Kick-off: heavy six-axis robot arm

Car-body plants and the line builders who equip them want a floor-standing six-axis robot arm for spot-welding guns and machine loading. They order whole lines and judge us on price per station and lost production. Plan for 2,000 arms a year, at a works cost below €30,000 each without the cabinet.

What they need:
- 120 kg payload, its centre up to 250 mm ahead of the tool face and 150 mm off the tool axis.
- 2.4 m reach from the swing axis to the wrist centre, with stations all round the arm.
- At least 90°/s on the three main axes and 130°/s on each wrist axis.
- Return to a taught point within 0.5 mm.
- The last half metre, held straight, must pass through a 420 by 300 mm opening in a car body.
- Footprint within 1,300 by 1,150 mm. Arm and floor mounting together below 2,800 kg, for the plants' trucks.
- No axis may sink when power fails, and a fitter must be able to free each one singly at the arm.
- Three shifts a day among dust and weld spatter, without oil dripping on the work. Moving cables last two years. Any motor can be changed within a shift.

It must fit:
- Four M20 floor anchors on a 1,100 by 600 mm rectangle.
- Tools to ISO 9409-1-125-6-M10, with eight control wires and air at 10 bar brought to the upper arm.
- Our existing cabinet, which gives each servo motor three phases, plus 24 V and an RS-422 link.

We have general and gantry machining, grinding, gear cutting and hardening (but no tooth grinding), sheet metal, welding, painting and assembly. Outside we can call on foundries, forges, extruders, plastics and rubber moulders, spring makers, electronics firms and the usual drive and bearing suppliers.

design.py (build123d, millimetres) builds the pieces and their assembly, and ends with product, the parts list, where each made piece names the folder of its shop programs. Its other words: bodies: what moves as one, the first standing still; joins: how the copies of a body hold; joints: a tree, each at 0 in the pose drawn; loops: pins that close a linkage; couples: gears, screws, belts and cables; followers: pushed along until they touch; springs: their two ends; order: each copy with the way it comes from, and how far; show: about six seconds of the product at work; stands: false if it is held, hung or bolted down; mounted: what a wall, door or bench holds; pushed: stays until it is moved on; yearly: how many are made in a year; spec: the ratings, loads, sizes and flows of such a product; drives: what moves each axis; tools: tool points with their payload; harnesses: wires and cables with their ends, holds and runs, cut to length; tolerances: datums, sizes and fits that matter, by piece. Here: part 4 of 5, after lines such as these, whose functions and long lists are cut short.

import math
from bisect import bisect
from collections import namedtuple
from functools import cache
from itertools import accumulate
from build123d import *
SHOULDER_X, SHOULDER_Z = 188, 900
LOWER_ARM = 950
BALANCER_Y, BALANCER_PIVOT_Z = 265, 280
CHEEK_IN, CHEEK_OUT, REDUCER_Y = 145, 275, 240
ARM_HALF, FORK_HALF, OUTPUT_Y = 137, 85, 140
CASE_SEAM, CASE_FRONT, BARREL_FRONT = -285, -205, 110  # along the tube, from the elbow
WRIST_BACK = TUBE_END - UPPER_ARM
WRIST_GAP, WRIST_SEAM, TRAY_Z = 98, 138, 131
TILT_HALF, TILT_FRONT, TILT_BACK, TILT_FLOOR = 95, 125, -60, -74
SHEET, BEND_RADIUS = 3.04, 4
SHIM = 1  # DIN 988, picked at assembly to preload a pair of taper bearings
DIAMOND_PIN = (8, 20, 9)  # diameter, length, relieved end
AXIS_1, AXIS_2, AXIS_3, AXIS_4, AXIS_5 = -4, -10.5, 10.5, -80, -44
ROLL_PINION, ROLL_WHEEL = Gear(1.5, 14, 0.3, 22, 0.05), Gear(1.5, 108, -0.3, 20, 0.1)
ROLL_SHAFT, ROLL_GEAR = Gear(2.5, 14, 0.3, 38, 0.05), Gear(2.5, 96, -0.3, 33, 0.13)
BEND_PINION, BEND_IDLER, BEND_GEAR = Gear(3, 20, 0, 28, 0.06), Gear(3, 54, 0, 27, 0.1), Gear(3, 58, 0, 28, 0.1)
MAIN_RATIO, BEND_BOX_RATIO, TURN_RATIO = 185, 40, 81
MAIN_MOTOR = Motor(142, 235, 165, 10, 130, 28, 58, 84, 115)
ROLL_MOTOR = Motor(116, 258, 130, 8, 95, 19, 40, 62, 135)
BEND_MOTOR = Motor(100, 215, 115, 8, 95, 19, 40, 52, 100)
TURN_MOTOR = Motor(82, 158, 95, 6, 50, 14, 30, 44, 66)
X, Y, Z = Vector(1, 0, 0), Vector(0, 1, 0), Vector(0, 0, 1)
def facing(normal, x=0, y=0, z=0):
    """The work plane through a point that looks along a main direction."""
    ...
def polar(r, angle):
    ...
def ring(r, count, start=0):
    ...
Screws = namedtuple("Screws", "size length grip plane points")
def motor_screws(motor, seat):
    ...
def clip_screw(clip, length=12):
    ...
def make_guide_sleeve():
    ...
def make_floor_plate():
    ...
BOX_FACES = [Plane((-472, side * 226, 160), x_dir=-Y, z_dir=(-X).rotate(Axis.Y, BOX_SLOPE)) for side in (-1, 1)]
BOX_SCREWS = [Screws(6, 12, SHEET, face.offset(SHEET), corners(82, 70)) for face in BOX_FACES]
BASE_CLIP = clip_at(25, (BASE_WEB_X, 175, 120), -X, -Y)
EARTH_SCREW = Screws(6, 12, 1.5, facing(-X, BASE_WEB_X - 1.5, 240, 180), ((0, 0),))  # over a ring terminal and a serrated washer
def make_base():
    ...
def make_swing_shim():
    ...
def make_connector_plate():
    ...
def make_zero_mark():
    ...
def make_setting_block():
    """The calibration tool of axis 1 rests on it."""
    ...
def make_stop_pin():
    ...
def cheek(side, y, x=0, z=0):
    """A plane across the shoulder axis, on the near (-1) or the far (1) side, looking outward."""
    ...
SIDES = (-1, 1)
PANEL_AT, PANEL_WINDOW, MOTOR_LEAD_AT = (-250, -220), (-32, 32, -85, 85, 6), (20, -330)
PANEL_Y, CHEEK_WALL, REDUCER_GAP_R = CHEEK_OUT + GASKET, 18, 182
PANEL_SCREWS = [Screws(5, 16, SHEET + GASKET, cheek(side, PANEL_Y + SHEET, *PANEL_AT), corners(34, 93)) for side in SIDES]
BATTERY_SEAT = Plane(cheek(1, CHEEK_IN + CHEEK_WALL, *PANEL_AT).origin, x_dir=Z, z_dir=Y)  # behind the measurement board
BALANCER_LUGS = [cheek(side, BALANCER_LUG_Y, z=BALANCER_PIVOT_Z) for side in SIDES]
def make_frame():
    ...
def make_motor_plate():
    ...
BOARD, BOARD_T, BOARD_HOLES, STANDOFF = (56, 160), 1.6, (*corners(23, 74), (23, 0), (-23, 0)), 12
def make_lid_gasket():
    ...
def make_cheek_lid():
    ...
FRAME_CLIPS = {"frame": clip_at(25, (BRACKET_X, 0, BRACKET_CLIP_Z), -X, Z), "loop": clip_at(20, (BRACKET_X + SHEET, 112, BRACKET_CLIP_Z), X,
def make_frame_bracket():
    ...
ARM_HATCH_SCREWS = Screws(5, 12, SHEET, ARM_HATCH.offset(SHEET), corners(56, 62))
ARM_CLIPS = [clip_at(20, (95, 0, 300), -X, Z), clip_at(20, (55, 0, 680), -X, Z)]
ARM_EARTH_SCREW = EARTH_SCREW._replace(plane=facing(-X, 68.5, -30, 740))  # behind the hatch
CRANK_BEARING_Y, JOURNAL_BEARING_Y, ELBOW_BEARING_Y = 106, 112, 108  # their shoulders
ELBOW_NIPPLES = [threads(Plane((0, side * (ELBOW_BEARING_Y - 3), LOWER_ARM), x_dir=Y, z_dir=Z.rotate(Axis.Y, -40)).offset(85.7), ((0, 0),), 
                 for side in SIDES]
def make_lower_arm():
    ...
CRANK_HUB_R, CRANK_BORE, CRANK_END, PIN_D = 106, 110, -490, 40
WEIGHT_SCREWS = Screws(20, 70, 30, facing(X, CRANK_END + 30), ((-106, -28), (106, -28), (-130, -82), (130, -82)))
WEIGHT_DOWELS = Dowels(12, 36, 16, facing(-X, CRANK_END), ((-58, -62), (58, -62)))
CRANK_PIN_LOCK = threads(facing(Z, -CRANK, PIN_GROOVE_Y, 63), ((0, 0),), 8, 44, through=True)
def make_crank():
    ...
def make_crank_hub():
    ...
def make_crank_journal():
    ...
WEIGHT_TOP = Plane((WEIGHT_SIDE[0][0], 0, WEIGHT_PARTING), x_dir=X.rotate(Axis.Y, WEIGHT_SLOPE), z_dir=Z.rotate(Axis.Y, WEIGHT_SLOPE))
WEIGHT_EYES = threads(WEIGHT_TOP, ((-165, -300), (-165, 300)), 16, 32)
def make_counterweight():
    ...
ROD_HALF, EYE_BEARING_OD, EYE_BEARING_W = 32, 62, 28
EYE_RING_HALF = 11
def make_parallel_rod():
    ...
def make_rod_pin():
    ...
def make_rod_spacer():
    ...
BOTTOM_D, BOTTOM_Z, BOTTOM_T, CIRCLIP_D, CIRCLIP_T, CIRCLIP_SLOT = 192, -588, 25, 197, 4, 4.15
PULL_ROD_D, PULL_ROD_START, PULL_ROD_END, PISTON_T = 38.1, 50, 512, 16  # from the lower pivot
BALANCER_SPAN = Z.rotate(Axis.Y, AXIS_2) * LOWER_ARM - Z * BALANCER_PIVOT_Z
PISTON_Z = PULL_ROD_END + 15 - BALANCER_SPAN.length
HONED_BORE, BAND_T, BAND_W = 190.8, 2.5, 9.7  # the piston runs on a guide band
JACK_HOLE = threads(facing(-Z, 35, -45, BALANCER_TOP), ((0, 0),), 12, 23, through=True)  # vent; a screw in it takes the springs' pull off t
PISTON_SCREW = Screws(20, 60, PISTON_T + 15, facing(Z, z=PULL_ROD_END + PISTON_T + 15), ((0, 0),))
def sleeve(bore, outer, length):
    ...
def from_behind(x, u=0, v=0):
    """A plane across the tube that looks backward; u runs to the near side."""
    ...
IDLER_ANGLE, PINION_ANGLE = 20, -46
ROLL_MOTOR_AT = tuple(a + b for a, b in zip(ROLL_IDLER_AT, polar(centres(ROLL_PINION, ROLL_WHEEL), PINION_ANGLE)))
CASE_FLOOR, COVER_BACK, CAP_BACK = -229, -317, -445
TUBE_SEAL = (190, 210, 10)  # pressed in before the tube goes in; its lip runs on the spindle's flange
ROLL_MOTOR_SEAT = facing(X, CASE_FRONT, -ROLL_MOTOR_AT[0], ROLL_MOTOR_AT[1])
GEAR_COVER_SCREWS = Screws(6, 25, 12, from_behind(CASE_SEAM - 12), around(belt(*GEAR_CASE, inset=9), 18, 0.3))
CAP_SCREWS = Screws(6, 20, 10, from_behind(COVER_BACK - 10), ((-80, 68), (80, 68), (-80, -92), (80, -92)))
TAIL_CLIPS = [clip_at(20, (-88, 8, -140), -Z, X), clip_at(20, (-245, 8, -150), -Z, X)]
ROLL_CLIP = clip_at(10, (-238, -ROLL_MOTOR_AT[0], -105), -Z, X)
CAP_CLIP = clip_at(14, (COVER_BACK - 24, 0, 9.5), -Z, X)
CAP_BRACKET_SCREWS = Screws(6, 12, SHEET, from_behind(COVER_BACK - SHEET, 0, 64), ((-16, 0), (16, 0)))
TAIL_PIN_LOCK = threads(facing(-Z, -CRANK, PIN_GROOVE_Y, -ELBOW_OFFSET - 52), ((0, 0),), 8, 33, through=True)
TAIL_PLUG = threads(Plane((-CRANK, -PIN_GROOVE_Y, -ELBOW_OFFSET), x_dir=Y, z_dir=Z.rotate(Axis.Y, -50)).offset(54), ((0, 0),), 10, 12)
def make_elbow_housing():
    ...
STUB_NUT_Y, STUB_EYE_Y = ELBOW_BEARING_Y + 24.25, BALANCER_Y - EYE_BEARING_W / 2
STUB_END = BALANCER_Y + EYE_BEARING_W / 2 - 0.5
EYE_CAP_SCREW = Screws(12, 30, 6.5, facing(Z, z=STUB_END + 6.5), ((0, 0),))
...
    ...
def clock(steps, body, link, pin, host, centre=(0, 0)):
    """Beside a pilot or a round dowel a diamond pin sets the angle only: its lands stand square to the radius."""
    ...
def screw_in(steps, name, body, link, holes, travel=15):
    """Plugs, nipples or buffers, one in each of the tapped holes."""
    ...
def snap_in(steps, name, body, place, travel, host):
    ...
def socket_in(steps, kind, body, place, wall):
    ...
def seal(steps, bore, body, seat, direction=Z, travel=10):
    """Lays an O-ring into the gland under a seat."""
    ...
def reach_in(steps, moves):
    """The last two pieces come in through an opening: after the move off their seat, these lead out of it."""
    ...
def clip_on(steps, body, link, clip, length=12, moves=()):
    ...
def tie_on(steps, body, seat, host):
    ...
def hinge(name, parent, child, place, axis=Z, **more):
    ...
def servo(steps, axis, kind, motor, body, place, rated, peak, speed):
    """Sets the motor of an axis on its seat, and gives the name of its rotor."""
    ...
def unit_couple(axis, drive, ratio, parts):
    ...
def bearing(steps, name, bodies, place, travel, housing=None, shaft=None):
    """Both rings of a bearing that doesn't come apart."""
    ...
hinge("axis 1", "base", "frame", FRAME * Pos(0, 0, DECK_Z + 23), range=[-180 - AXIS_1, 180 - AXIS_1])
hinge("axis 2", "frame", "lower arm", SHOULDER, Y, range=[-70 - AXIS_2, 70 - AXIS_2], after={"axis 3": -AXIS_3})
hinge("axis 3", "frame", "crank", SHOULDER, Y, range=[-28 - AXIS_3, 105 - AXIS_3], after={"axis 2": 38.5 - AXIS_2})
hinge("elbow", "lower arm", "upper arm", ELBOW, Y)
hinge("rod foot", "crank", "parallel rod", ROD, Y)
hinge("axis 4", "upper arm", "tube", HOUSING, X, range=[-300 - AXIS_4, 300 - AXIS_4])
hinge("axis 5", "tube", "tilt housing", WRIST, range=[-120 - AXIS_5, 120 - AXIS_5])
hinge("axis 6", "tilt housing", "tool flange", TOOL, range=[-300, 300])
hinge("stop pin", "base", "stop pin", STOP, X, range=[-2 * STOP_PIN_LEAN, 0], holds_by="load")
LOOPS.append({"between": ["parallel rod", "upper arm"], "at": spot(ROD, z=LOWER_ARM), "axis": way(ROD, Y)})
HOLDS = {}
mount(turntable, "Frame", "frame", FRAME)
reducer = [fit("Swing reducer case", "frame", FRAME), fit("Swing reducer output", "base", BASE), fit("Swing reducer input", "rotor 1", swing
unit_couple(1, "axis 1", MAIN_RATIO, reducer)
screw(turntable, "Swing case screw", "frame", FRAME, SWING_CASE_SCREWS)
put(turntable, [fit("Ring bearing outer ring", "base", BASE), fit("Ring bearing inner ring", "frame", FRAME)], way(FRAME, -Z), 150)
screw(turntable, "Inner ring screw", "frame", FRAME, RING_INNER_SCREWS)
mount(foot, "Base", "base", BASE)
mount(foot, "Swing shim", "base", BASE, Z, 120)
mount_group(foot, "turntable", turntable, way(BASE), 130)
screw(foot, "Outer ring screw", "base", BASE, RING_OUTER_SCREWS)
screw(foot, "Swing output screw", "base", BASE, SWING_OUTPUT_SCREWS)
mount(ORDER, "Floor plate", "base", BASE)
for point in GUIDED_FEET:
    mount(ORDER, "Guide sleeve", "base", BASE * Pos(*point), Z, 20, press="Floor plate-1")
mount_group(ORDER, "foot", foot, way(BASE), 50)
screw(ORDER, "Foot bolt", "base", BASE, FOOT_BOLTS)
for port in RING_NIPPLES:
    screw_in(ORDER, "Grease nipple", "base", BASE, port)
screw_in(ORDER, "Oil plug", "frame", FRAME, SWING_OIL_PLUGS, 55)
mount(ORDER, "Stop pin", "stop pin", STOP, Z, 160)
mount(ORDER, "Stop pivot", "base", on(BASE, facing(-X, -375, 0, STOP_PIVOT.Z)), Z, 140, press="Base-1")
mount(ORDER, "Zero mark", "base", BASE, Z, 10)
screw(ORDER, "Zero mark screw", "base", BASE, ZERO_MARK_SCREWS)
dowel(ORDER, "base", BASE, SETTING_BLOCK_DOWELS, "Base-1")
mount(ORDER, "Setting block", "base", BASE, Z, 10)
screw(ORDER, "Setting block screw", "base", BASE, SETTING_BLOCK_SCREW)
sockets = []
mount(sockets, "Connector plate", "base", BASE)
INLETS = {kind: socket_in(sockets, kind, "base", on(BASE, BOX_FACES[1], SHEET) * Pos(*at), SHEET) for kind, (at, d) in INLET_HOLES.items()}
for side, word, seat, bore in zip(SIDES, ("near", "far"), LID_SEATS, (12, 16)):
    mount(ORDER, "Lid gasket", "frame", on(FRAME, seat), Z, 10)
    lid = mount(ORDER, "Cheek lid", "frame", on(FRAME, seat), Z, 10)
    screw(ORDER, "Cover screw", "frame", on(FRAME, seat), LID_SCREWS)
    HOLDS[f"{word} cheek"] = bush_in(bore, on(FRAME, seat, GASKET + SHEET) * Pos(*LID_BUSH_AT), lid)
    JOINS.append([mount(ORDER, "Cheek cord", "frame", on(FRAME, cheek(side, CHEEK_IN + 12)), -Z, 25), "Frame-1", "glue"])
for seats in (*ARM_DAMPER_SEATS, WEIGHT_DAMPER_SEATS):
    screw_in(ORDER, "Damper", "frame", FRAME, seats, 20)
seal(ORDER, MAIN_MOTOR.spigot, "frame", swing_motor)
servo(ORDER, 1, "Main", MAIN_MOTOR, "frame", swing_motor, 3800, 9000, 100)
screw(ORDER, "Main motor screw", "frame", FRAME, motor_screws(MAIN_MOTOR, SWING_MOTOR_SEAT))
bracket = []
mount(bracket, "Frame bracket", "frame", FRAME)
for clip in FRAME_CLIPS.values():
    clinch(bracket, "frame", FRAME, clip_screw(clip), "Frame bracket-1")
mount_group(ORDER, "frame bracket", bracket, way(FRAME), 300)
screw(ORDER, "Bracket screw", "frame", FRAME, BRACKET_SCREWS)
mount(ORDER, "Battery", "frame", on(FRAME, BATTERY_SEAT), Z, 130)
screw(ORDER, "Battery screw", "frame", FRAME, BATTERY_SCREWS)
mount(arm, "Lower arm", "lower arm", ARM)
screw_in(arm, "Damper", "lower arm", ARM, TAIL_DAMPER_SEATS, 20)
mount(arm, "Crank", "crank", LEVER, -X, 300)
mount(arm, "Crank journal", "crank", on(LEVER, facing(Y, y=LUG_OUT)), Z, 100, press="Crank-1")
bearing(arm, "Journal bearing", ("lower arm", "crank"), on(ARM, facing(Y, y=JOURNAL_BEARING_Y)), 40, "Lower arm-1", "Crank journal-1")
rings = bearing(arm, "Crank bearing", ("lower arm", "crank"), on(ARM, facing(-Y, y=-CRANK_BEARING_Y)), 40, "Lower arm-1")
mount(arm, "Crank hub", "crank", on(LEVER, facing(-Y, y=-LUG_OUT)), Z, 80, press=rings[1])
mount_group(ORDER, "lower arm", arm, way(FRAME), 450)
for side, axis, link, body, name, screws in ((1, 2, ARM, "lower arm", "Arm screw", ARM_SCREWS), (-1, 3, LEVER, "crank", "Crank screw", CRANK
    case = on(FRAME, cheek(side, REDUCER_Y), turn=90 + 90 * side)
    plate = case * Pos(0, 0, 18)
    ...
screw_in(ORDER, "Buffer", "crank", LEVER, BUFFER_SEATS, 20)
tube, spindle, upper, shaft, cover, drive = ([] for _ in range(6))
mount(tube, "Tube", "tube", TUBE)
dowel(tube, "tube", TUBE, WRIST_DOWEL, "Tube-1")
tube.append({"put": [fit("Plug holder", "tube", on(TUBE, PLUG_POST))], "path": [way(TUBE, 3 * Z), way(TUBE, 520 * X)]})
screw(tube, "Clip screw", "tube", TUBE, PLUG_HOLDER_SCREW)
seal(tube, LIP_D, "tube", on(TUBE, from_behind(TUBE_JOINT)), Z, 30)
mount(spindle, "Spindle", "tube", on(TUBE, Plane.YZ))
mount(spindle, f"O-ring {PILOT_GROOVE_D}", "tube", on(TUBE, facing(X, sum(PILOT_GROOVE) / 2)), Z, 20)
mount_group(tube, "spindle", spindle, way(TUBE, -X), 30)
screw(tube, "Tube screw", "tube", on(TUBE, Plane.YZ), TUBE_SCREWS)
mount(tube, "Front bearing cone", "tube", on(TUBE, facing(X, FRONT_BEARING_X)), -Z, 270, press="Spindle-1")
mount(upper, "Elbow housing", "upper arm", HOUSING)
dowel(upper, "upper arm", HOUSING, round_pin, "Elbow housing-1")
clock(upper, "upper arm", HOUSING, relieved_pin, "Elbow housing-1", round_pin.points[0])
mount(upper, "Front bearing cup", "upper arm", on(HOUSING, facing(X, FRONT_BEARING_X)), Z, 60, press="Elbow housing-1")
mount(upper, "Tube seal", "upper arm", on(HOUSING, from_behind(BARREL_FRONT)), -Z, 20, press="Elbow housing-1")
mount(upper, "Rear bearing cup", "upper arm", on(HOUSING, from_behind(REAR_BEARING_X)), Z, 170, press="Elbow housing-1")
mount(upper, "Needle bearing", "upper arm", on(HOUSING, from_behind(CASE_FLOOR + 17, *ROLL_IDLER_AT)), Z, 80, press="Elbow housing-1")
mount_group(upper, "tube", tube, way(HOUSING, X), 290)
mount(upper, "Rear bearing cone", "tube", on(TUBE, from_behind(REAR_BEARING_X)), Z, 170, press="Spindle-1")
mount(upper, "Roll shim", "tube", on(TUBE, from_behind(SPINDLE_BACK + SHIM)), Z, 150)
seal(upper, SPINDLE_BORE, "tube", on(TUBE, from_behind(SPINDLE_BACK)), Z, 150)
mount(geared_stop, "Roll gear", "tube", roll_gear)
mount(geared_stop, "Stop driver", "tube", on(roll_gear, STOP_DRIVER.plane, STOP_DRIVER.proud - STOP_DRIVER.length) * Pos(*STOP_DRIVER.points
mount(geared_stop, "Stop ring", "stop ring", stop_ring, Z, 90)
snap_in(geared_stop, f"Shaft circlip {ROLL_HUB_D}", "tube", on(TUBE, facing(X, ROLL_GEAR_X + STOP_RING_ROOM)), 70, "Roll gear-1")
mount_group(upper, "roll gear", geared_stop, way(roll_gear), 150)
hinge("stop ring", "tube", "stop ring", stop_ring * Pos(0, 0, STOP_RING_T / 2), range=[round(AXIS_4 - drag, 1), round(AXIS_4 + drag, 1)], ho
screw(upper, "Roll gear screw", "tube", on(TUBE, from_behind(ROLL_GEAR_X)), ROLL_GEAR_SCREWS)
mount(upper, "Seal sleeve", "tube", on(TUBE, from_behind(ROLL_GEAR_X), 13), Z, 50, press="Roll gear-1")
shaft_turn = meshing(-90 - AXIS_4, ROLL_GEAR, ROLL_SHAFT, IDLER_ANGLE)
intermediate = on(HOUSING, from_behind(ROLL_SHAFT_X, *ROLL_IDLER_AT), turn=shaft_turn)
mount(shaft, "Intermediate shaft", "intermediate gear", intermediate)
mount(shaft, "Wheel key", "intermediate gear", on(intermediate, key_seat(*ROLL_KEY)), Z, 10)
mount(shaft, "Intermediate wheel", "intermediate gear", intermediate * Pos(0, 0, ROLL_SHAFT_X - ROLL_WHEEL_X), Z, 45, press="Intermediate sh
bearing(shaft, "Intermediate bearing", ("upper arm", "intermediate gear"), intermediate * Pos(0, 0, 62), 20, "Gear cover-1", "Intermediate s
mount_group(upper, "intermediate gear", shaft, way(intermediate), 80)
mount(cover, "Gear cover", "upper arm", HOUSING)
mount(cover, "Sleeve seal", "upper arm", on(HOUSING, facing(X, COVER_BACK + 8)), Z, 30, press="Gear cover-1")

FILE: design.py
mount(cover, "Pinion needle bearing", "upper arm", on(HOUSING, PINION_SEAT, -16), Z, 30, press="Gear cover-1")
mount_group(upper, "gear cover", cover, way(HOUSING, -X), 40)
screw(upper, "Gear cover screw", "upper arm", HOUSING, GEAR_COVER_SCREWS)
screw_in(upper, "Oil plug", "upper arm", HOUSING, GEAR_OIL_PLUGS)
pinion = on(HOUSING, from_behind(ROLL_PINION_X, *ROLL_MOTOR_AT), turn=meshing(shaft_turn, ROLL_WHEEL, ROLL_PINION, PINION_ANGLE))
servo(drive, 4, "Roll", ROLL_MOTOR, "upper arm", on(HOUSING, ROLL_MOTOR_SEAT), 700, 1600, 210)
PLACES["Roll motor rotor"] = [pinion * Pos(0, 0, ROLL_PINION_X - CASE_FRONT) * Rot(180, 0, 0)]
mount(drive, "Roll pinion", "rotor 4", pinion, Z, 45, press="Roll motor rotor-1")  # slid on warm, to spare the motor's bearings
mount(drive, "Pinion pin", "rotor 4", on(pinion, facing(X, -15, 0, PINION_PIN_Z)), Z, 35, press="Roll pinion-1")
seal(upper, ROLL_MOTOR.spigot, "upper arm", on(HOUSING, ROLL_MOTOR_SEAT))
mount_group(upper, "roll motor", drive, way(HOUSING, X), 110)
screw(upper, "Roll motor screw", "upper arm", HOUSING, motor_screws(ROLL_MOTOR, ROLL_MOTOR_SEAT), Y)
bracket = []
clinch(bracket, "upper arm", HOUSING, clip_screw(CAP_CLIP), mount(bracket, "Cap bracket", "upper arm", HOUSING))
mount_group(upper, "cap bracket", bracket, way(HOUSING, -X), 10)

screw(upper, "Cap bracket screw", "upper arm", HOUSING, CAP_BRACKET_SCREWS)
hinge("intermediate gear", "upper arm", "intermediate gear", intermediate, -Z)
COUPLES += [{"follows": "intermediate gear", "drive": "axis 4", "ratio": -ROLL_GEAR.teeth / ROLL_SHAFT.teeth, "between": ["Intermediate shaft-1", "Roll gear-1"]},
            {"follows": "rotor 4", "drive": "intermediate gear", "ratio": -ROLL_WHEEL.teeth / ROLL_PINION.teeth, "between": ["Roll pinion-1", "Intermediate wheel-1"]}]

# The elbow, the rod and the counterweight
mount_group(ORDER, "upper arm", upper, way(ARM), 200)
for side in SIDES:
    stub = on(ELBOW, facing(Y * side))
    mount(ORDER, "Elbow seal", "lower arm", stub * Pos(0, 0, FORK_HALF + 4), Z, 60, press="Lower arm-1")
    mount(ORDER, "Elbow bearing cup", "lower arm", stub * Pos(0, 0, ELBOW_BEARING_Y), Z, 40, press="Lower arm-1")
    mount(ORDER, "Stub shaft", "upper arm", stub, Z, 110)
    mount(ORDER, "Elbow bearing cone", "upper arm", stub * Pos(0, 0, ELBOW_BEARING_Y), Z, 180)
    mount(ORDER, "Sealing disc", "upper arm", stub * Pos(0, 0, STUB_NUT_Y - 0.5), Z, 160)
    mount(ORDER, "Lock nut", "upper arm", stub * Pos(0, 0, STUB_NUT_Y), Z, 160)
for port in ELBOW_NIPPLES:
    screw_in(ORDER, "Grease nipple", "lower arm", ARM, port)
rod, eyes = [], [(body, on(ROD, facing(-Y, z=z))) for body, z in (("crank", 0), ("upper arm", LOWER_ARM))]
mount(rod, "Parallel rod", "parallel rod", ROD)
for body, eye in eyes:
    bearing(rod, "Eye bearing", ("parallel rod", body), eye, 50, "Parallel rod-1")
    snap_in(rod, "Bore circlip 62", "parallel rod", eye * Pos(0, 0, EYE_RING_HALF), 30, "Parallel rod-1")
    for flip in (0, 180):
        mount(rod, "Rod spacer", body, eye * Rot(flip, 0, 0) * Pos(0, 0, EYE_BEARING_W / 2), Z, 25)
mount_group(ORDER, "parallel rod", rod, way(LEVER, Vector(-0.6, 0, 0.8)), 12)
for k, ((body, eye), fork) in enumerate(zip(eyes, ("Crank-1", "Elbow housing-1")), 1):
    JOINS.append([f"Eye bearing inner ring-{k}", mount(ORDER, "Rod pin", body, eye, Z, 160, press=fork), "press"])
for body, link, hole in (("crank", LEVER, CRANK_PIN_LOCK), ("upper arm", HOUSING, TAIL_PIN_LOCK)):
    mount(ORDER, "Set screw", body, on(link, hole.plane, 11.5 - hole.depth), Z, hole.depth + 5)
screw_in(ORDER, "Blanking plug", "upper arm", HOUSING, TAIL_PLUG)
dowel(ORDER, "crank", LEVER, WEIGHT_DOWELS, "Crank-1")
mount(ORDER, "Counterweight", "crank", LEVER, -X, 50)
screw(ORDER, "Counterweight screw", "crank", LEVER, WEIGHT_SCREWS, X)
mount(ORDER, "Lifting eye", "crank", on(LEVER, WEIGHT_TOP) * Pos(*WEIGHT_EYES.points[0]), Z, 35)

# Axes 5 and 6: the wrist is built on the bench
turn, tilt, wrist, idler, wheel, trunnion = ([] for _ in range(6))
nose = on(TILT, Plane.YZ)
turn_motor = on(nose, TURN_MOTOR_SEAT, turn=180)
reducer = [fit("Turn reducer case", "tilt housing", nose), fit("Turn reducer output", "tool flange", nose), fit("Turn reducer input", "rotor 6", turn_motor)]
put(turn, reducer)
unit_couple(6, "axis 6", -TURN_RATIO, reducer)
for port in TURN_OIL_PLUGS:
    screw_in(turn, "Oil plug", "tilt housing", nose, port)
clock(turn, "tool flange", nose, FLANGE_DOWEL, reducer[1])
seal(turn, TURN_MOTOR.spigot, "tilt housing", turn_motor)
servo(turn, 6, "Turn", TURN_MOTOR, "tilt housing", turn_motor, 260, 650, 210)
screw(turn, "Turn motor screw", "tilt housing", nose, motor_screws(TURN_MOTOR, TURN_MOTOR_SEAT))
mount(tilt, "Tilt housing", "tilt housing", TILT)
WRIST_HOLDS = {"turn": tie_on(tilt, "tilt housing", on(TILT, facing(Z, TILT_BACK + 21, 0, TILT_FLOOR)), "Tilt housing-1")}
tilt[-1] = {"put": tilt[-1]["put"], "path": [way(TILT, 10 * Z), way(TILT, -60 * X)]}
mount_group(tilt, "turn drive", turn, way(nose), 200)
screw(tilt, "Turn reducer screw", "tilt housing", TILT, TURN_REDUCER_SCREWS)
mount(tilt, "Tool flange", "tool flange", TOOL, Z, 20)
screw(tilt, "Flange screw", "tool flange", TOOL, FLANGE_SCREWS)
mount(wrist, "Wrist fork", "tube", WRIST)
clock(wrist, "tube", WRIST, BEND_BOX_DOWEL, "Wrist fork-1")
for port in TRAY_OIL_PLUGS:
    screw_in(wrist, "Tray plug", "tube", WRIST, port)
bend_motor = on(WRIST, BEND_MOTOR_SEAT)
idler_turn = meshing(AXIS_5, BEND_GEAR, BEND_IDLER, 180)
idler_place = WRIST * Pos(BEND_IDLER_X, 0, BEND_GEAR_Z) * Rot(0, 0, idler_turn)
pinion = WRIST * Pos(*BEND_PINION_AT, BEND_GEAR_Z) * Rot(0, 0, meshing(idler_turn, BEND_IDLER, BEND_PINION, BEND_PINION_ANGLE))
reducer = [fit("Bend gearbox case", "tube", WRIST), fit("Bend gearbox output", "bend pinion", pinion * Pos(0, 0, -BEND_GEAR_Z)), fit("Bend gearbox input", "rotor 5", bend_motor)]
wrist.append({"put": reducer, "path": [way(WRIST, -15 * X), way(WRIST, -16.5 * Y), way(WRIST, -190 * X)]})
screw(wrist, "Bend gearbox screw", "tube", WRIST, BEND_BOX_SCREWS)
servo(wrist, 5, "Bend", BEND_MOTOR, "tube", bend_motor, 700, 1200, 150)
screw(wrist, "Bend motor screw", "tube", WRIST, motor_screws(BEND_MOTOR, BEND_MOTOR_SEAT))
WRIST_HOLDS["bend motor"] = tie_on(wrist, "tube", on(WRIST, facing(-Z, WRIST_BACK - 180, 0, -BEND_MOTOR.side / 2)), "Bend motor case-1")
for side in SIDES:
    mount(wrist, "Tilt seal", "tube", on(WRIST, facing(Z * side), WRIST_GAP + 0.5), Z, 45, press="Wrist fork-1")
    mount(wrist, "Tilt bearing cup", "tube", on(WRIST, facing(Z * side), TILT_BEARING_Z), Z, 40, press="Wrist fork-1")
for seats in NOSE_DAMPER_SEATS:
    screw_in(wrist, "Damper", "tube", WRIST, seats, 20)
mount_group(wrist, "tilt housing", tilt, way(nose), 220)
dowel(wrist, "tilt housing", TILT, BEND_GEAR_DOWELS, "Tilt housing-1")
for group, name, side, place, screws in ((wheel, "Bend gear", 1, TILT * Pos(0, 0, BEND_GEAR_Z), BEND_GEAR_SCREWS), (trunnion, "Trunnion", -1, on(TILT, facing(-Z)), TRUNNION_SCREWS)):
    journal = mount(group, name, "tilt housing", place)
    if side < 0:
        mount(group, "Tilt shim", "tilt housing", place * Pos(0, 0, TRUNNION_SHOULDER - SHIM), -Z, 45)
    mount(group, "Tilt bearing cone", "tilt housing", on(TILT, facing(Z * side), TILT_BEARING_Z), -Z, 45, press=journal)
    mount_group(wrist, name.lower(), group, way(place), 55)
    screw(wrist, f"{name} screw", "tilt housing", place, screws)
mount(wrist, "Hub sealing cap", "tilt housing", TILT * Pos(0, 0, BEND_GEAR_Z + BEND_GEAR.width), Z, 15, press="Bend gear-1")
mount(wrist, "Pinion seal", "tube", on(WRIST, PINION_SHOULDER, -8), Z, 50, press="Wrist fork-1")
rings = bearing(wrist, "Pinion bearing", ("tube", "bend pinion"), on(WRIST, PINION_SHOULDER), 45, "Wrist fork-1")
snap_in(wrist, "Bore circlip 62", "tube", on(WRIST, PINION_SHOULDER, PINION_BEARING_W), 20, "Wrist fork-1")
JOINS.append([mount(wrist, "Bend pinion", "bend pinion", pinion, Z, 165, press=rings[1]), reducer[1], "press"])  # the spline is tight on its flanks
idler_pin = WRIST * Pos(BEND_IDLER_X, 0, BEND_GEAR_Z)
mount(idler, "Bend idler", "bend idler", idler_place)
rings = bearing(idler, "Idler bearing", ("bend idler", "tube"), idler_place, 35, "Bend idler-1")
snap_in(idler, "Bore circlip 72", "bend idler", idler_place * Pos(0, 0, IDLER_TOP), 10, "Bend idler-1")
mount(idler, "Idler pin", "tube", idler_pin, -Z, 40, press=rings[1])
snap_in(idler, "Shaft circlip 35", "tube", idler_pin * Pos(0, 0, IDLER_TOP), 10, "Idler pin-1")
mount_group(wrist, "bend idler", idler, way(WRIST), 55)
screw(wrist, "Idler screw", "tube", idler_pin, IDLER_SCREW)
mount(wrist, "Side cover", "tube", WRIST, Z, 30)
screw(wrist, "Side cover screw", "tube", WRIST, SIDE_COVER_SCREWS)
WRIST_HOLDS.update({name: clip_on(wrist, "tube", WRIST, clip) for name, clip in FORK_CLIPS.items()})
drum = on(TILT, facing(-Z))
mount(wrist, "Clip spacer", "tilt housing", on(drum, TRUNNION_CLIP.plane, -COIL_SPACER[2]) * Pos(*TRUNNION_CLIP_SCREW.points[0]), Z, 30)
WRIST_HOLDS["trunnion"] = clip_on(wrist, "tilt housing", drum, TRUNNION_CLIP, TRUNNION_CLIP_SCREW.length)
put(wrist, [fit("Wrist eye", "tube", on(WRIST, WRIST_EYES.plane) * Pos(*point) * Rot(0, 0, a)) for point, a in zip(WRIST_EYES.points, (65, 0))], way(WRIST), 20)
mount_group(ORDER, "wrist", wrist, way(WRIST, X), 250)
screw(ORDER, "Wrist screw", "tube", TUBE, WRIST_SCREWS, Y)
hinge("bend idler", "tube", "bend idler", idler_place)
hinge("bend pinion", "tube", "bend pinion", pinion)
COUPLES += [{"follows": "bend idler", "drive": "axis 5", "ratio": -BEND_GEAR.teeth / BEND_IDLER.teeth, "between": ["Bend idler-1", "Bend gear-1"]},
            {"follows": "bend pinion", "drive": "bend idler", "ratio": -BEND_IDLER.teeth / BEND_PINION.teeth, "between": ["Bend pinion-1", "Bend idler-1"]}]
unit_couple(5, "bend pinion", BEND_BOX_RATIO, reducer)

# The balancers are closed in a press, and hung on while a jack screw in the head holds them at length; that tool isn't listed
for side, word in zip(SIDES, ("near", "far")):
    pivot = SHOULDER * Pos(0, side * BALANCER_Y, BALANCER_PIVOT_Z) * Rot(0, BALANCER_LEAN, 0)
    top = pivot * Pos(0, 0, BALANCER_SPAN.length)
    bottom, cylinder, puller = top * Pos(0, 0, BOTTOM_Z), f"{word} balancer", f"{word} pull rod"
    pack, rod_end, balancer = [], [], []
    closure = mount(pack, "Balancer bottom", cylinder, bottom)
    JOINS.append([mount(pack, "Guide ring", cylinder, bottom, Z, 55), closure, "snap"])
    mount(pack, "Pull rod", puller, pivot, Z, 90)
    for name in ("Inner spring", "Outer spring"):
        SPRINGS.append({"copy": mount(pack, name, cylinder, bottom, Z, 420), "from": [cylinder, spot(bottom)], "to": [puller, spot(top, z=PISTON_Z)]})
    piston = mount(pack, "Piston", puller, top * Pos(0, 0, PISTON_Z), Z, 30)
    screw(pack, "Piston screw", puller, pivot, PISTON_SCREW)
    snap_in(pack, "Guide band", puller, top * Pos(0, 0, PISTON_Z + (PISTON_T - BAND_W) / 2), 20, piston)
    head = mount(balancer, "Balancer head", cylinder, top)
    barrel = mount(balancer, "Balancer tube", cylinder, top, -Z, 10)
    JOINS.append([barrel, head, "weld"])  # butt seam, MAG
    mount_group(balancer, f"{word} spring pack", pack, way(top, -Z), 500)
    JOINS.append([mount(balancer, "Circlip", cylinder, bottom * Pos(0, 0, -BOTTOM_T - CIRCLIP_T), -Z, 50), barrel, "snap"])
    put(rod_end, [fit("Rod end body", puller, pivot), fit("Rod end ball", "frame", on(pivot, Plane.XZ))])
    mount(rod_end, "Rod end nut", puller, on(pivot, facing(-Z, z=PULL_ROD_START)), -Z, 60)
    mount_group(balancer, f"{word} rod end", rod_end, way(top, -Z), 55)
    bearing(balancer, "Eye bearing", (cylinder, "upper arm"), on(top, facing(-Y)), 40, head)
    snap_in(balancer, "Bore circlip 62", cylinder, on(top, facing(-Y), EYE_RING_HALF), 20, head)
    lug, stub = on(FRAME, BALANCER_LUGS[side > 0]), on(ELBOW, facing(Y * side))
    mount(ORDER, "Pivot spacer", "frame", lug, Z, 10)
    mount_group(ORDER, cylinder, balancer, way(lug), 45)
    mount(ORDER, "Pivot spacer", "frame", lug * Pos(0, 0, 36), Z, 10)
    mount(ORDER, "Pivot screw", "frame", lug * Pos(0, 0, 40), Z, 90)
    mount(ORDER, "Eye cap", "upper arm", stub * Pos(0, 0, STUB_END + 0.5), Z, 20)
    screw(ORDER, "Eye cap screw", "upper arm", stub, EYE_CAP_SCREW)
    mount(ORDER, "Breather", cylinder, top * Pos(JACK_HOLE.plane.origin + 19 * Z), Z, 15)
    hinge(cylinder, "upper arm", cylinder, top, Y)
    JOINTS.append({"name": puller, "type": "slide", "on": cylinder, "moves": puller, "at": spot(bottom), "axis": way(top, -Z), "range": [-9, 230]})
    LOOPS.append({"between": [puller, "frame"], "at": spot(pivot), "axis": way(pivot, Y)})

# The harness goes into the finished robot with its clips on it; these and the earth leads are screwed down through the openings
WAYS_OUT = {"base": [Vector(-260, 70, 70)], **dict.fromkeys(FRAME_CLIPS, [40 * Z, -400 * X]), "arm foot": [-300 * X], "arm head": [-220 * X],
            "elbow": [-120 * Z, Vector(-120, 0, -80)], "tail": [-200 * Z]}
for name, body, link, clip in (
        ("base", "base", BASE, BASE_CLIP), *((name, "frame", FRAME, clip) for name, clip in FRAME_CLIPS.items()), ("arm foot", "lower arm", ARM, ARM_CLIPS[0]),
        ("arm head", "lower arm", ARM, ARM_CLIPS[1]), ("elbow", "upper arm", HOUSING, TAIL_CLIPS[0]), ("tail", "upper arm", HOUSING, TAIL_CLIPS[1]),
        ("gear case", "upper arm", HOUSING, ROLL_CLIP), ("cap", "upper arm", HOUSING, CAP_CLIP), ("tube", "tube", TUBE, TUBE_CLIP)):
    HOLDS[name] = clip_on(ORDER, body, link, clip, 10 if name in (*FRAME_CLIPS, "cap") else 12, WAYS_OUT.get(name, ()))
EARTHS = []
for body, link, screws, out in (("base", BASE, EARTH_SCREW, -Z), ("lower arm", ARM, ARM_EARTH_SCREW, -Z)):
    seat = on(link, screws.plane, -screws.grip)
    mount(ORDER, "Earth washer", body, seat, Z, 10)
    EARTHS.append({"on": screw(ORDER, "Earth screw", body, link, screws), "by": "ring M6", "at": spot(seat, z=0.7), "out": way(link, out), "row": way(seat)})
reach_in(ORDER, [way(ARM, -220 * X)])
cap = []
mount(cap, "Rear cap", "upper arm", HOUSING)
OUTLETS = {kind: socket_in(cap, kind, "upper arm", on(HOUSING, from_behind(CAP_BACK, *at)), CAP_WALL) for kind, at in OUTLETS_AT.items()}

# Sockets, boards and covers close the robot once the harness is in
mount_group(ORDER, "sockets", sockets, way(on(BASE, BOX_FACES[1])), 40)
screw(ORDER, "Base plate screw", "base", BASE, BOX_SCREWS[1])
for side, name, board in ((-1, "Brake panel", "Brake release board"), (1, "Board cover", "Measurement board")):
    panel, inward = [], on(FRAME, facing(Y * -side, SHOULDER_X + PANEL_AT[0], side * (PANEL_Y + SHEET), SHOULDER_Z + PANEL_AT[1]))
    sheet = mount(panel, name, "frame", FRAME)
    if side < 0:
        JOINS.append([mount(panel, "Button membrane", "frame", FRAME, Y, 10), sheet, "glue"])
    for point in BOARD_HOLES:
        mount(panel, "Standoff", "frame", inward * Pos(*point), -Z, 15, press=sheet)
    mount(panel, board, "frame", inward * Pos(0, 0, STANDOFF), Z, 15)
    screw(panel, "Board screw", "frame", inward, Screws(3, 8, BOARD_T, facing(Z, z=STANDOFF + BOARD_T), BOARD_HOLES))
    mount(ORDER, "Panel gasket", "frame", on(FRAME, cheek(side, CHEEK_OUT, *PANEL_AT)), Z, 10)
    mount_group(ORDER, name.lower(), panel, way(inward, -Z), 40)
    screw(ORDER, "Panel screw", "frame", FRAME, PANEL_SCREWS[side > 0])
mount_group(ORDER, "rear cap", cap, way(HOUSING, -X), 50)
screw(ORDER, "Cap screw", "upper arm", HOUSING, CAP_SCREWS)
for name, body, link, screw_name, screws, travel in (
        ("Base cover", "base", BASE, "Base plate screw", BOX_SCREWS[0], 10), ("Arm hatch", "lower arm", ARM, "Cover screw", ARM_HATCH_SCREWS, 60),
        ("Tube hatch", "tube", TUBE, "Cover screw", TUBE_HATCH_SCREWS, 10),
        ("Cable cover", "tube", WRIST, "Cable cover screw", CABLE_COVER_SCREWS, CABLE_COVER_H)):
    mount(ORDER, name, body, link, screws.plane.z_dir, travel)
    screw(ORDER, screw_name, body, link, screws)
snap_in(ORDER, "Hatch plug", "tube", on(TUBE, TUBE_HATCH, SHEET) * Pos(*HATCH_PLUG_AT), 15, "Tube hatch-1")
ORDER.append({"put": [fit("Motor cover", "tilt housing", TILT)], "path": [way(TILT, -50 * X), way(TILT, 250 * Y)]})
screw(ORDER, "Cap screw", "tilt housing", TILT, MOTOR_COVER_SCREWS)


# The cabinet, with the drives, contactors and the stop chain that cuts them, is left out. It feeds:
#   power socket: three phases and earth for each motor (PWM, 400 V; 10 A on axes 1 to 3, then 5, 3.5 and 2.5 A);
#                 24 V 4 A for the brake buttons, its own 24 V brake output, and the loop through the six thermistors
#   signal socket: 24 V 0.3 A and RS-422 for the measurement board
#   user socket and air socket: two cables of four cores (50 V, 2 A) and an 8 mm hose (10 bar) for the tool, which end in the rear cap
# Each brake is fed through the changeover contact of its button: from the controller's output at rest, from the 24 V while it is held.
# The measurement board makes 12 V and 3.3 V, and reads each resolver through screened, twisted pairs; with the cabinet off
# it pulses them from the 7.2 V battery, and goes on counting turns.
# Base and lower arm have earth leads of their own; frame, upper arm, tube and tilt housing are earthed through their motors.
# All wires that lie with the phases have 600 V insulation. They lie loose in their braid, so that each twists by itself.
MOTOR_AMPS = {1: 10, 2: 10, 3: 10, 4: 5, 5: 3.5, 6: 2.5}
BRAKE_AMPS = {1: 0.8, 2: 0.8, 3: 0.8, 4: 0.6, 5: 0.5, 6: 0.4}
MOTOR_PINS = (("U", "black"), ("PE", "green-yellow"), ("W", "grey"), ("V", "brown"))  # the 630 V contacts of a servo insert, PE leading; 5 to 8 are its A to D
CORE_COLOURS = ("white", "brown", "green", "yellow", "grey", "pink")
PLUG_PAIRS = {"wrist motor 5": "M17 8", "wrist motor 6": "M17 8", "wrist signal": "M17 17"}
SIGNAL_CABLE, SIGNAL_CORES = "3x2x0.14 screened robot cable 600 V", (*CORE_COLOURS, "screen")


def resolver_nets(axis):
    return "EXC_A", "EXC_B", f"SIN{axis}", "VMID", f"COS{axis}", "VMID", "GND"


def socket_end(copy, place, contacts=()):
    back = place * Pos(0, 0, -22)
    pins = {"by": "solder", "pins": {str(k): spot(back, *p) for k, p in enumerate(contacts, 1)}} if contacts else {"by": "fitting"}
    return {"on": copy, "at": spot(back), "out": way(back, -Z), **pins}


def led(link, *points):
    return [spot(link, *point) for point in points]


def breakout(link, at, along):
    return {"at": spot(link, *at), "along": way(link, Vector(along).normalized())}


def sleeved(*via, colour=""):
    return {"via": list(via), "cover": f"{colour} braid".strip()}


def inline(out, other):
    """Halves of the sealed plug pairs under the tube's hatch, where the wrist parts from the arm: one for each motor, pinned as on the motor, and one for the resolvers."""
    return {name: {"by": by, "body": "tube", "at": spot(on(TUBE, PLUG_POST), 32, k * PLUG_PITCH, PLUG_H), "out": way(TUBE, out), "row": way(TUBE),
                   "mates": f"{other}.{name}", "keyed": "by the coding of its shell", "after": WIRED_AFTER}
            for k, (name, by) in enumerate(PLUG_PAIRS.items(), -1)}


WIRED_AFTER = EARTHS[-1]["on"]
ENDS = {"power": socket_end(*INLETS["Power"], ring(19, 17) + ring(12, 11) + ring(5, 4)), "signal": socket_end(*INLETS["Signal"], ring(4, 7)),
        "user in": socket_end(*INLETS["User"], ring(4, 8)), "user out": socket_end(*OUTLETS["User"], ring(4, 8)),
        "air in": socket_end(*INLETS["Air"]), "air out": socket_end(*OUTLETS["Air"]), "earth": EARTHS[0], "arm earth": EARTHS[1],
        "buttons": {"board": "Brake release board-1", "ref": "J1"}, "brakes": {"board": "Brake release board-1", "ref": "J2"},
        **{name: {"board": "Measurement board-1", "ref": f"J{k}"} for k, name in enumerate(("serial", "main resolvers", "wrist resolvers", "backup"), 1)},
        "battery": {"on": "Battery-1", "by": "lead", "at": spot(on(FRAME, BATTERY_SEAT), 36, 16, 12), "out": way(FRAME), "row": way(FRAME, X), "pitch": 3},
        **inline(X, "Wrist")}
WRIST_ENDS = inline(-X, "Manipulator")
WIRES = [["+24V", "power.25", "buttons.1", "1 mm2 PTFE flex 600 V red", 4], ["RELEASE", "power.26", "buttons.2", "1 mm2 PTFE flex 600 V violet", 4],
         ["GND", "power.27", "buttons.3", "1 mm2 PTFE flex 600 V blue", 4], ["PE", "power.28", "earth.1", "2.5 mm2 flex 600 V green-yellow", 0],
         ["PE", "power.31", "arm earth.1", "2.5 mm2 flex 600 V green-yellow", 0],
         ["VBAT", "battery.1", "backup.1", "AWG24 red", 0.1], ["GND", "battery.2", "backup.2", "AWG24 black", 0.1]]
CABLES = [{"kind": SIGNAL_CABLE, "from": "signal", "to": "serial",
           "cores": [[net, str(k), str(k), colour, 0.3] for k, (net, colour) in enumerate(zip(("+24V", "GND", "RXA", "RXB", "TXB", "TXA", "GND"), SIGNAL_CORES), 1)]},
          *({"kind": "4x0.25 screened robot cable 600 V", "from": "user in", "to": "user out",
             "cores": [[f"USER{k}", str(k), str(k), colour, 2] for k, colour in enumerate(CORE_COLOURS[:4], first)]} for first in (1, 5)),
          {"kind": "PU hose 8x5.5", "d": 8, "from": "air in", "to": "air out"}]
WRIST_WIRES, WRIST_CABLES = [], []


def wire(net, start, end, kind, amps):
    """A wire of the arm; to a motor of the wrist it goes on from the like pin of that motor's plug pair."""
    parted_at = {pin: f"wrist {pin}" for pin in (start, end) if pin.split(".")[0] in WRIST_ENDS}
    WIRES.append([net, parted_at.get(start, start), parted_at.get(end, end), kind, amps])
    WRIST_WIRES.extend([net, plug, pin, kind, amps] for pin, plug in parted_at.items())

def resolver_cable(axis, start, start_pin, end, end_pin):
    return {"kind": SIGNAL_CABLE, "from": start, "to": end,
            "cores": [[net, str(start_pin + k), str(end_pin + k), colour, 0.05] for k, (net, colour) in enumerate(zip(resolver_nets(axis), SIGNAL_CORES))]}


for axis, (case, mouths) in sorted(SOCKETS.items()):
    ends = ENDS if axis < 5 else WRIST_ENDS
    for kind, plug, mouth in zip(("motor", "resolver"), ("M23 8" if axis < 4 else "M17 8", "M12 8"), mouths):
        ends[f"{kind} {axis}"] = {"on": case, "by": plug, "at": spot(mouth), "out": way(mouth), "row": way(mouth, X), "keyed": "by the length of its branch"}
    for pin, (phase, colour) in enumerate(MOTOR_PINS, 1):
        wire(phase + str(axis) * (phase != "PE"), f"power.{4 * axis - 4 + pin}", f"motor {axis}.{pin}",
             f"{2.5 if axis < 4 else 1 if axis == 4 else 0.75} mm2 flex 600 V {colour}", MOTOR_AMPS[axis] * (phase != "PE"))
    wire(f"BRAKE{axis}", f"brakes.{axis}", f"motor {axis}.5", "0.5 mm2 PTFE flex 600 V red", BRAKE_AMPS[axis])
    wire("GND", f"brakes.{axis + 6}", f"motor {axis}.6", "0.5 mm2 PTFE flex 600 V blue", BRAKE_AMPS[axis])
    board, plug, resolver = ("main resolvers" if axis < 4 else "wrist resolvers", 7 * ((axis - 1) % 3) + 1), ("wrist signal", 7 * (axis - 5) + 1), (f"resolver {axis}", 1)
    CABLES.append(resolver_cable(axis, *board, *(resolver if axis < 5 else plug)))
    WRIST_CABLES += [resolver_cable(axis, *plug, *resolver)] * (axis >= 5)
thermistors = ["power.29", *(f"motor {axis}.{pin}" for axis in range(1, 7) for pin in (7, 8)), "power.30"]
for k, (start, end) in enumerate(zip(thermistors[::2], thermistors[1::2])):
    wire(f"PTC{k}", start, end, "0.25 mm2 PTFE flex 600 V white", 0.01)
for kind in ("motor", "resolver"):
    ENDS[f"{kind} 1"].update(exit=way(FRAME, X), row=way(FRAME))
    ENDS[f"{kind} 2"].update(exit=way(FRAME, -Y), fitted_in_place=True)
    ENDS[f"{kind} 3"].update(exit=way(FRAME, Y), fitted_in_place=True)
    ENDS[f"{kind} 4"].update(exit=way(HOUSING, -Z))
    WRIST_ENDS[f"{kind} 6"].update(exit=way(TILT, -Z), fitted_in_place=True)
ENDS["main resolvers"]["keyed"] = ENDS["wrist resolvers"]["keyed"] = "by its label"
WRIST_HOLDS["bend"] = breakout(TUBE, (520, -55, -12), (1, 0.25, 0))
HOLDS.update({"swing": breakout(FRAME, (-20, 150, 475), (-0.5, -0.4, -0.8)),
              "near motor": breakout(FRAME, (195, -322, 655), (0, -0.1, 1)), "far motor": breakout(FRAME, (195, 322, 655), (0, 0.1, 1)),
              "roll": breakout(HOUSING, (-400, 0, -20), (0.7, 0, 0.7)), "roll motor": breakout(HOUSING, (-20, -190, -185), (1, 0, 0))})
RUNS = [sleeved("power", 290, *led(BASE, (-380, 270, 105), (-320, 240, 110)), "base"), ["power", 270, *led(BASE, (-350, 270, 110)), "earth"],
        *([name, length, *led(BASE, (-385, 215, z), (-330, 225, 120)), "base"] for name, length, z in (("signal", 250, 110), ("user in", 235, 135), ("air in", 260, 85))),
        # Axis 1 twists a long bight that runs through the base and up the bore
        sleeved("base", 970, *led(BASE, (-285, 70, 95), (-190, 8, 45), (-80, 0, 30), (-12, 0, 90), (0, 0, 200), (0, 0, 400)), "frame"),
        *(sleeved("frame", 210, *led(FRAME, (-12, side * 28, 632), (-22, side * 70, 612)), f"{word} cheek") for side, word in zip(SIDES, ("near", "far"))),
        ["near cheek", 170, "brakes"], ["near cheek", 245, *led(FRAME, (-30, -200, 690)), "buttons"],
        ["far cheek", 178, "main resolvers"], ["far cheek", 174, "wrist resolvers"],
        ["far cheek", 240, *led(FRAME, (-15, 205, 670)), "serial"], ["battery", 140, *led(FRAME, (-45, 200, 775)), "backup"],
        sleeved("frame", 305, *led(FRAME, (-25, 22, 635), (-45, 75, 610), (-30, 118, 530)), "swing"), sleeved("swing", 150, "motor 1"), ["swing", 110, "resolver 1"],
        *(run for side, word, axis in ((-1, "near", 3), (1, "far", 2)) for run in (
            sleeved(f"{word} cheek", 290, *led(FRAME, (60, side * 195, 570), (165, side * 195, 570), (206, side * 240, 570)), f"bush {axis}", 115, f"{word} motor"),
            sleeved(f"{word} motor", 175, f"motor {axis}"), [f"{word} motor", 215, f"resolver {axis}"])),
        # Axis 2 winds it round the guard, out of a loop that hangs in the frame
        sleeved("frame", 205, *led(FRAME, (15, 56, 648)), "loop"),
        sleeved("loop", 1195, *led(FRAME, (62, 90, 430), (135, 0, 400), (210, -45, 470), (270, -25, 620), (325, 0, 800)), *led(ARM, (150, 0, 0), (125, 0, 100), (95, 0, 190)), "arm foot"),
        sleeved("arm foot", 395, "arm head"), ["arm head", 70, "arm earth"],
        # The elbow bends it between the lugs
        sleeved("arm head", 460, *led(ARM, (35, 0, 830), (30, 0, 950)), *led(HOUSING, (-25, 5, -165)), "elbow"), sleeved("elbow", 162, "tail"),
        sleeved("tail", 305, *led(HOUSING, (-340, 0, -163), (-420, 0, -100)), "roll"), sleeved("roll", 65, "cap"),
        ["tail", 255, *led(HOUSING, (-330, 16, -150), (-355, 20, -100)), "user out"], ["tail", 285, *led(HOUSING, (-325, 16, -150), (-345, 20, -70)), "air out"],
        sleeved("roll", 335, *led(HOUSING, (-370, -50, -15), (-345, -120, -35), (-335, -175, -90), (-285, -192, -114)), "gear case", 238, "roll motor", colour="orange"),
        sleeved("roll motor", 230, "motor 4", colour="orange"), sleeved("roll motor", 215, "resolver 4", colour="orange"),
        # Axis 4 twists it along the tube
        sleeved("cap", 850, "tube"),
        # The leads on both sides of the plug pairs are folded back, and long enough to be joined above the hatch
        *(sleeved("tube", 310, *led(TUBE, (392, -24 + 16 * k, -40), (480, -18 + 24 * k, -44), (524, -13 + 25 * k, 2)), name) for k, name in enumerate(PLUG_PAIRS, -1))]
COIL = [(*polar(COIL_R - 12 * t, 180 + (COIL_WRAP + AXIS_5) * t), -TRUNNION_FACE - 6 - COIL_SPACER[2] * t) for t in (k / 12 for k in range(1, 12))]
WRIST_RUNS = [*(sleeved(name, 310, *led(TUBE, (326, -30 + 22 * k, 20 + 6 * k), (372, -62 + 4 * k, -6 + 12 * k), (450, -62, -12 + 6 * k)), "bend") for k, name in enumerate(PLUG_PAIRS, -1)),
              sleeved("bend", 116, "motor 5"), ["bend", 109, "resolver 5"],
              sleeved("bend", 213, *led(TUBE, (630, -10, -58)), "bend motor", 480, *led(TUBE, (860, 0, -62)),
                      *led(WRIST, (-372, 0, -62), (-310, 0, -72), (-258, 0, -108), (-230, 2, -146)), "fork", 130, *led(WRIST, (-108, 42, -146)), "coil"),
              # Axis 5 winds the coil between 1.5 and 2.2 turns; from the trunnion's clip on, all turns with the tilt housing
              sleeved("coil", 790, *led(WRIST, *COIL), "trunnion"),
              sleeved("trunnion", 190, *led(TILT, (2, -4, -135), (6, 0, -90)), "turn"),
              ["turn", 90, "motor 6"], ["turn", 88, "resolver 6"]]
HARNESSES = [{"name": "Manipulator", "after": WIRED_AFTER, "ends": ENDS, "holds": HOLDS, "runs": RUNS, "wires": WIRES, "cables": CABLES},
             {"name": "Wrist", "after": "Wrist eye-2", "ends": WRIST_ENDS, "holds": WRIST_HOLDS, "runs": WRIST_RUNS, "wires": WRIST_WIRES, "cables": WRIST_CABLES}]


def copies_of(name, piece):
    return [place * piece for place in PLACES[name]]


def screws_of(name):
    return copies_of(name, cap_screw(*SCREW_SIZES[name]))


if __name__ == "__main__":
    assembly = Compound(children=[
        *copies_of("Frame", make_frame()),  # Frame
        *copies_of("Swing reducer case", make_swing_reducer_case()),  # Swing reducer case
        *copies_of("Swing reducer output", make_swing_reducer_output()),  # Swing reducer output
        *copies_of("Swing reducer input", input_gear(MAIN_MOTOR, 48, -6, -71.9)),  # Swing reducer input
        *screws_of("Swing case screw"),  # Swing case screw
        *copies_of("Ring bearing outer ring", make_ring_bearing_outer()),  # Ring bearing outer ring
        *copies_of("Ring bearing inner ring", make_ring_bearing_inner()),  # Ring bearing inner ring
        *screws_of("Inner ring screw"),  # Inner ring screw
        *copies_of("Base", make_base()),  # Base
        *copies_of("Cable clip 25", p_clip(25)),  # Cable clip 25
        *screws_of("Clip screw"),  # Clip screw
        *copies_of("Earth washer", sleeve(6.4, 11, 0.7)),  # Earth washer
        *screws_of("Earth screw"),  # Earth screw
        *screws_of("Outer ring screw"),  # Outer ring screw
        *screws_of("Swing output screw"),  # Swing output screw
        *copies_of("Floor plate", make_floor_plate()),  # Floor plate
        *copies_of("Guide sleeve", make_guide_sleeve()),  # Guide sleeve
        *copies_of("Swing shim", make_swing_shim()),  # Swing shim
        *copies_of("Grease nipple", make_grease_nipple()),  # Grease nipple
        *copies_of("Dowel 6x20", dowel_pin(6, 20)),  # Dowel 6x20
        *copies_of("Dowel 8x20", dowel_pin(8, 20)),  # Dowel 8x20
        *copies_of("Dowel 10x24", dowel_pin(10, 24)),  # Dowel 10x24
        *copies_of("Dowel 10x30", dowel_pin(10, 30)),  # Dowel 10x30
        *copies_of("Dowel 12x36", dowel_pin(12, 36)),  # Dowel 12x36
        *copies_of("Diamond pin", diamond_pin(*DIAMOND_PIN)),  # Diamond pin
        *screws_of("Foot bolt"),  # Foot bolt
        *copies_of("Stop pin", make_stop_pin()),  # Stop pin
        *copies_of("Stop pivot", spring_pin(20, 120)),  # Stop pivot
        *copies_of("Zero mark", make_zero_mark()),  # Zero mark
        *screws_of("Zero mark screw"),  # Zero mark screw
        *copies_of("Setting block", make_setting_block()),  # Setting block
        *screws_of("Setting block screw"),  # Setting block screw
        *copies_of("Connector plate", make_connector_plate()),  # Connector plate
        *copies_of("Power socket", panel_socket("Power", 42)),  # Power socket
        *copies_of("Power socket nut", socket_nut("Power")),  # Power socket nut
        *copies_of("Signal socket", panel_socket("Signal", 42)),  # Signal socket
        *copies_of("Signal socket nut", socket_nut("Signal")),  # Signal socket nut
        *copies_of("User socket", panel_socket("User", 18)),  # User socket
        *copies_of("User socket nut", socket_nut("User")),  # User socket nut
        *copies_of("Air socket", make_air_socket()),  # Air socket
        *copies_of("Air socket nut", socket_nut("Air")),  # Air socket nut
        *copies_of("Lid gasket", make_lid_gasket()),  # Lid gasket
        *copies_of("Cheek lid", make_cheek_lid()),  # Cheek lid
        *screws_of("Panel screw"),  # Panel screw
        *copies_of("Cheek cord", make_cheek_cord()),  # Cheek cord
        *copies_of("Damper", make_damper()),  # Damper
        *copies_of("O-ring 130", o_ring(130)),  # O-ring 130
        *copies_of("Main motor case", motor_case(MAIN_MOTOR)),  # Main motor case
        *copies_of("Main motor stator", motor_stator(MAIN_MOTOR)),  # Main motor stator
        *copies_of("Main motor rotor", motor_rotor(MAIN_MOTOR)),  # Main motor rotor
        *copies_of("Main motor brake", motor_brake(MAIN_MOTOR)),  # Main motor brake
        *copies_of("Main motor resolver", motor_resolver(MAIN_MOTOR)),  # Main motor resolver
        *screws_of("Main motor screw"),  # Main motor screw
        *copies_of("Frame bracket", make_frame_bracket()),  # Frame bracket
        *copies_of("Clinch nut M6", clinch_nut(6)),  # Clinch nut M6
        *screws_of("Short clip screw"),  # Short clip screw
        *copies_of("Cable clip 14", p_clip(14)),  # Cable clip 14
        *copies_of("Cable clip 20", p_clip(20)),  # Cable clip 20
        *copies_of("Battery", make_battery()),  # Battery
        *screws_of("Battery screw"),  # Battery screw
        *screws_of("Bracket screw"),  # Bracket screw
        *copies_of("Lower arm", make_lower_arm()),  # Lower arm
        *copies_of("Crank", make_crank()),  # Crank
        *copies_of("Crank journal", make_crank_journal()),  # Crank journal
        *copies_of("Journal bearing outer ring", ball_outer(80, 125, 22)),  # Journal bearing outer ring
        *copies_of("Journal bearing inner ring", ball_inner(80, 125, 22)),  # Journal bearing inner ring
        *copies_of("Crank bearing outer ring", ball_outer(200, 250, 24)),  # Crank bearing outer ring
        *copies_of("Crank bearing inner ring", ball_inner(200, 250, 24)),  # Crank bearing inner ring
        *copies_of("Crank hub", make_crank_hub()),  # Crank hub
        *copies_of("Shoulder reducer case", make_shoulder_reducer_case()),  # Shoulder reducer case
        *copies_of("Shoulder reducer output", make_shoulder_reducer_output()),  # Shoulder reducer output
        *copies_of("Shoulder reducer input", input_gear(MAIN_MOTOR, 48, -20, -95.9)),  # Shoulder reducer input
        *screws_of("Reducer screw"),  # Reducer screw
        *screws_of("Arm screw"),  # Arm screw
        *copies_of("O-ring 276", o_ring(276)),  # O-ring 276
        *copies_of("Motor plate", make_motor_plate()),  # Motor plate
        *screws_of("Motor plate screw"),  # Motor plate screw
        *copies_of("Oil plug", screw_plug()),  # Oil plug
        *copies_of("Grommet 12", grommet(12)),  # Grommet 12
        *copies_of("Grommet 16", grommet(16)),  # Grommet 16
        *copies_of("Sealing cap", end_cap(26, 6.5)),  # Sealing cap
        *copies_of("Hatch plug", make_hatch_plug()),  # Hatch plug
        *screws_of("Crank screw"),  # Crank screw
        *copies_of("Buffer", make_buffer()),  # Buffer
        *copies_of("Tube", make_tube()),  # Tube
        *copies_of("Spindle", make_spindle()),  # Spindle
        *copies_of("O-ring 105", o_ring(LIP_D)),  # O-ring 105
        *copies_of("O-ring 185", o_ring(PILOT_GROOVE_D)),  # O-ring 185
        *screws_of("Tube screw"),  # Tube screw
        *copies_of("Plug holder", make_plug_holder()),  # Plug holder
        *copies_of("Tube seal", shaft_seal(*TUBE_SEAL)),  # Tube seal
        *copies_of("Front bearing cone", taper_cone(140, 190, 32)),  # Front bearing cone
        *copies_of("Elbow housing", make_elbow_housing()),  # Elbow housing
        *copies_of("Cable clip 10", p_clip(10)),  # Cable clip 10
        *copies_of("Front bearing cup", taper_cup(140, 190, 32)),  # Front bearing cup
        *copies_of("Rear bearing cup", taper_cup(120, 165, 29)),  # Rear bearing cup
        *copies_of("Rear bearing cone", taper_cone(120, 165, 29)),  # Rear bearing cone
        *copies_of("Roll shim", sleeve(120.2, 150, SHIM)),  # Roll shim
        *copies_of("O-ring 72", o_ring(72)),  # O-ring 72
        *copies_of("Roll gear", make_roll_gear()),  # Roll gear
        *screws_of("Roll gear screw"),  # Roll gear screw
        *copies_of("Seal sleeve", make_seal_sleeve()),  # Seal sleeve
        *copies_of("Stop ring", make_stop_ring()),  # Stop ring
        *copies_of("Stop driver", spring_pin(STOP_DRIVER.d, STOP_DRIVER.length)),  # Stop driver
        *copies_of("Shaft circlip 135", shaft_clip(135)),  # Shaft circlip 135
        *copies_of("Needle bearing", sleeve(25.04, 33, 16)),  # Needle bearing
        *copies_of("Pinion needle bearing", sleeve(16.04, 22, 16)),  # Pinion needle bearing
        *copies_of("Intermediate shaft", make_intermediate_shaft()),  # Intermediate shaft
        *copies_of("Wheel key", parallel_key(ROLL_KEY[2])),  # Wheel key
        *copies_of("Intermediate wheel", make_intermediate_wheel()),  # Intermediate wheel
        *copies_of("Intermediate bearing outer ring", roller_outer(20, 47, 14)),  # Intermediate bearing outer ring
        *copies_of("Intermediate bearing inner ring", roller_inner(20, 47, 14)),  # Intermediate bearing inner ring
        *copies_of("Gear cover", make_gear_cover()),  # Gear cover
        *copies_of("Sleeve seal", shaft_seal(70, 90, 10)),  # Sleeve seal
        *screws_of("Gear cover screw"),  # Gear cover screw
        *copies_of("Roll motor case", motor_case(ROLL_MOTOR)),  # Roll motor case
        *copies_of("Roll motor stator", motor_stator(ROLL_MOTOR)),  # Roll motor stator
        *copies_of("Roll motor rotor", motor_rotor(ROLL_MOTOR)),  # Roll motor rotor
        *copies_of("Roll motor brake", motor_brake(ROLL_MOTOR)),  # Roll motor brake
        *copies_of("Roll motor resolver", motor_resolver(ROLL_MOTOR)),  # Roll motor resolver
        *copies_of("Roll pinion", make_roll_pinion()),  # Roll pinion
        *copies_of("Pinion pin", spring_pin(5, 30)),  # Pinion pin
        *copies_of("O-ring 95", o_ring(95)),  # O-ring 95
        *screws_of("Roll motor screw"),  # Roll motor screw
        *copies_of("Cap bracket", make_cap_bracket()),  # Cap bracket
        *screws_of("Cap bracket screw"),  # Cap bracket screw
        *copies_of("Elbow seal", shaft_seal(60, 90, 10)),  # Elbow seal
        *copies_of("Elbow bearing cup", taper_cup(60, 110, 23.75)),  # Elbow bearing cup
        *copies_of("Stub shaft", make_stub_shaft()),  # Stub shaft
        *copies_of("Elbow bearing cone", taper_cone(60, 110, 23.75)),  # Elbow bearing cone
        *copies_of("Sealing disc", sleeve(60.1, 109.4, 0.5)),  # Sealing disc
        *copies_of("Lock nut", make_lock_nut()),  # Lock nut
        *copies_of("Parallel rod", make_parallel_rod()),  # Parallel rod
        *copies_of("Eye bearing outer ring", make_eye_bearing_ring()),  # Eye bearing outer ring
        *copies_of("Eye bearing inner ring", ball_of(PIN_D, 53, EYE_BEARING_W)),  # Eye bearing inner ring
        *copies_of("Rod spacer", make_rod_spacer()),  # Rod spacer
        *copies_of("Rod pin", make_rod_pin()),  # Rod pin
        *copies_of("Set screw", make_set_screw()),  # Set screw
        *copies_of("Blanking plug", screw_plug()),  # Blanking plug
        *copies_of("Counterweight", make_counterweight()),  # Counterweight
        *screws_of("Counterweight screw"),  # Counterweight screw
        *copies_of("Lifting eye", eye_bolt(16, 27, 35, 63)),  # Lifting eye
        *copies_of("Turn reducer case", make_turn_reducer_case()),  # Turn reducer case
        *copies_of("Turn reducer output", make_turn_reducer_output()),  # Turn reducer output
        *copies_of("Turn reducer input", input_gear(TURN_MOTOR, 26, -6, -34.9)),  # Turn reducer input
        *copies_of("O-ring 50", o_ring(50)),  # O-ring 50
        *copies_of("Turn motor case", motor_case(TURN_MOTOR)),  # Turn motor case
        *copies_of("Turn motor stator", motor_stator(TURN_MOTOR)),  # Turn motor stator
        *copies_of("Turn motor rotor", motor_rotor(TURN_MOTOR)),  # Turn motor rotor
        *copies_of("Turn motor brake", motor_brake(TURN_MOTOR)),  # Turn motor brake
        *copies_of("Turn motor resolver", motor_resolver(TURN_MOTOR)),  # Turn motor resolver
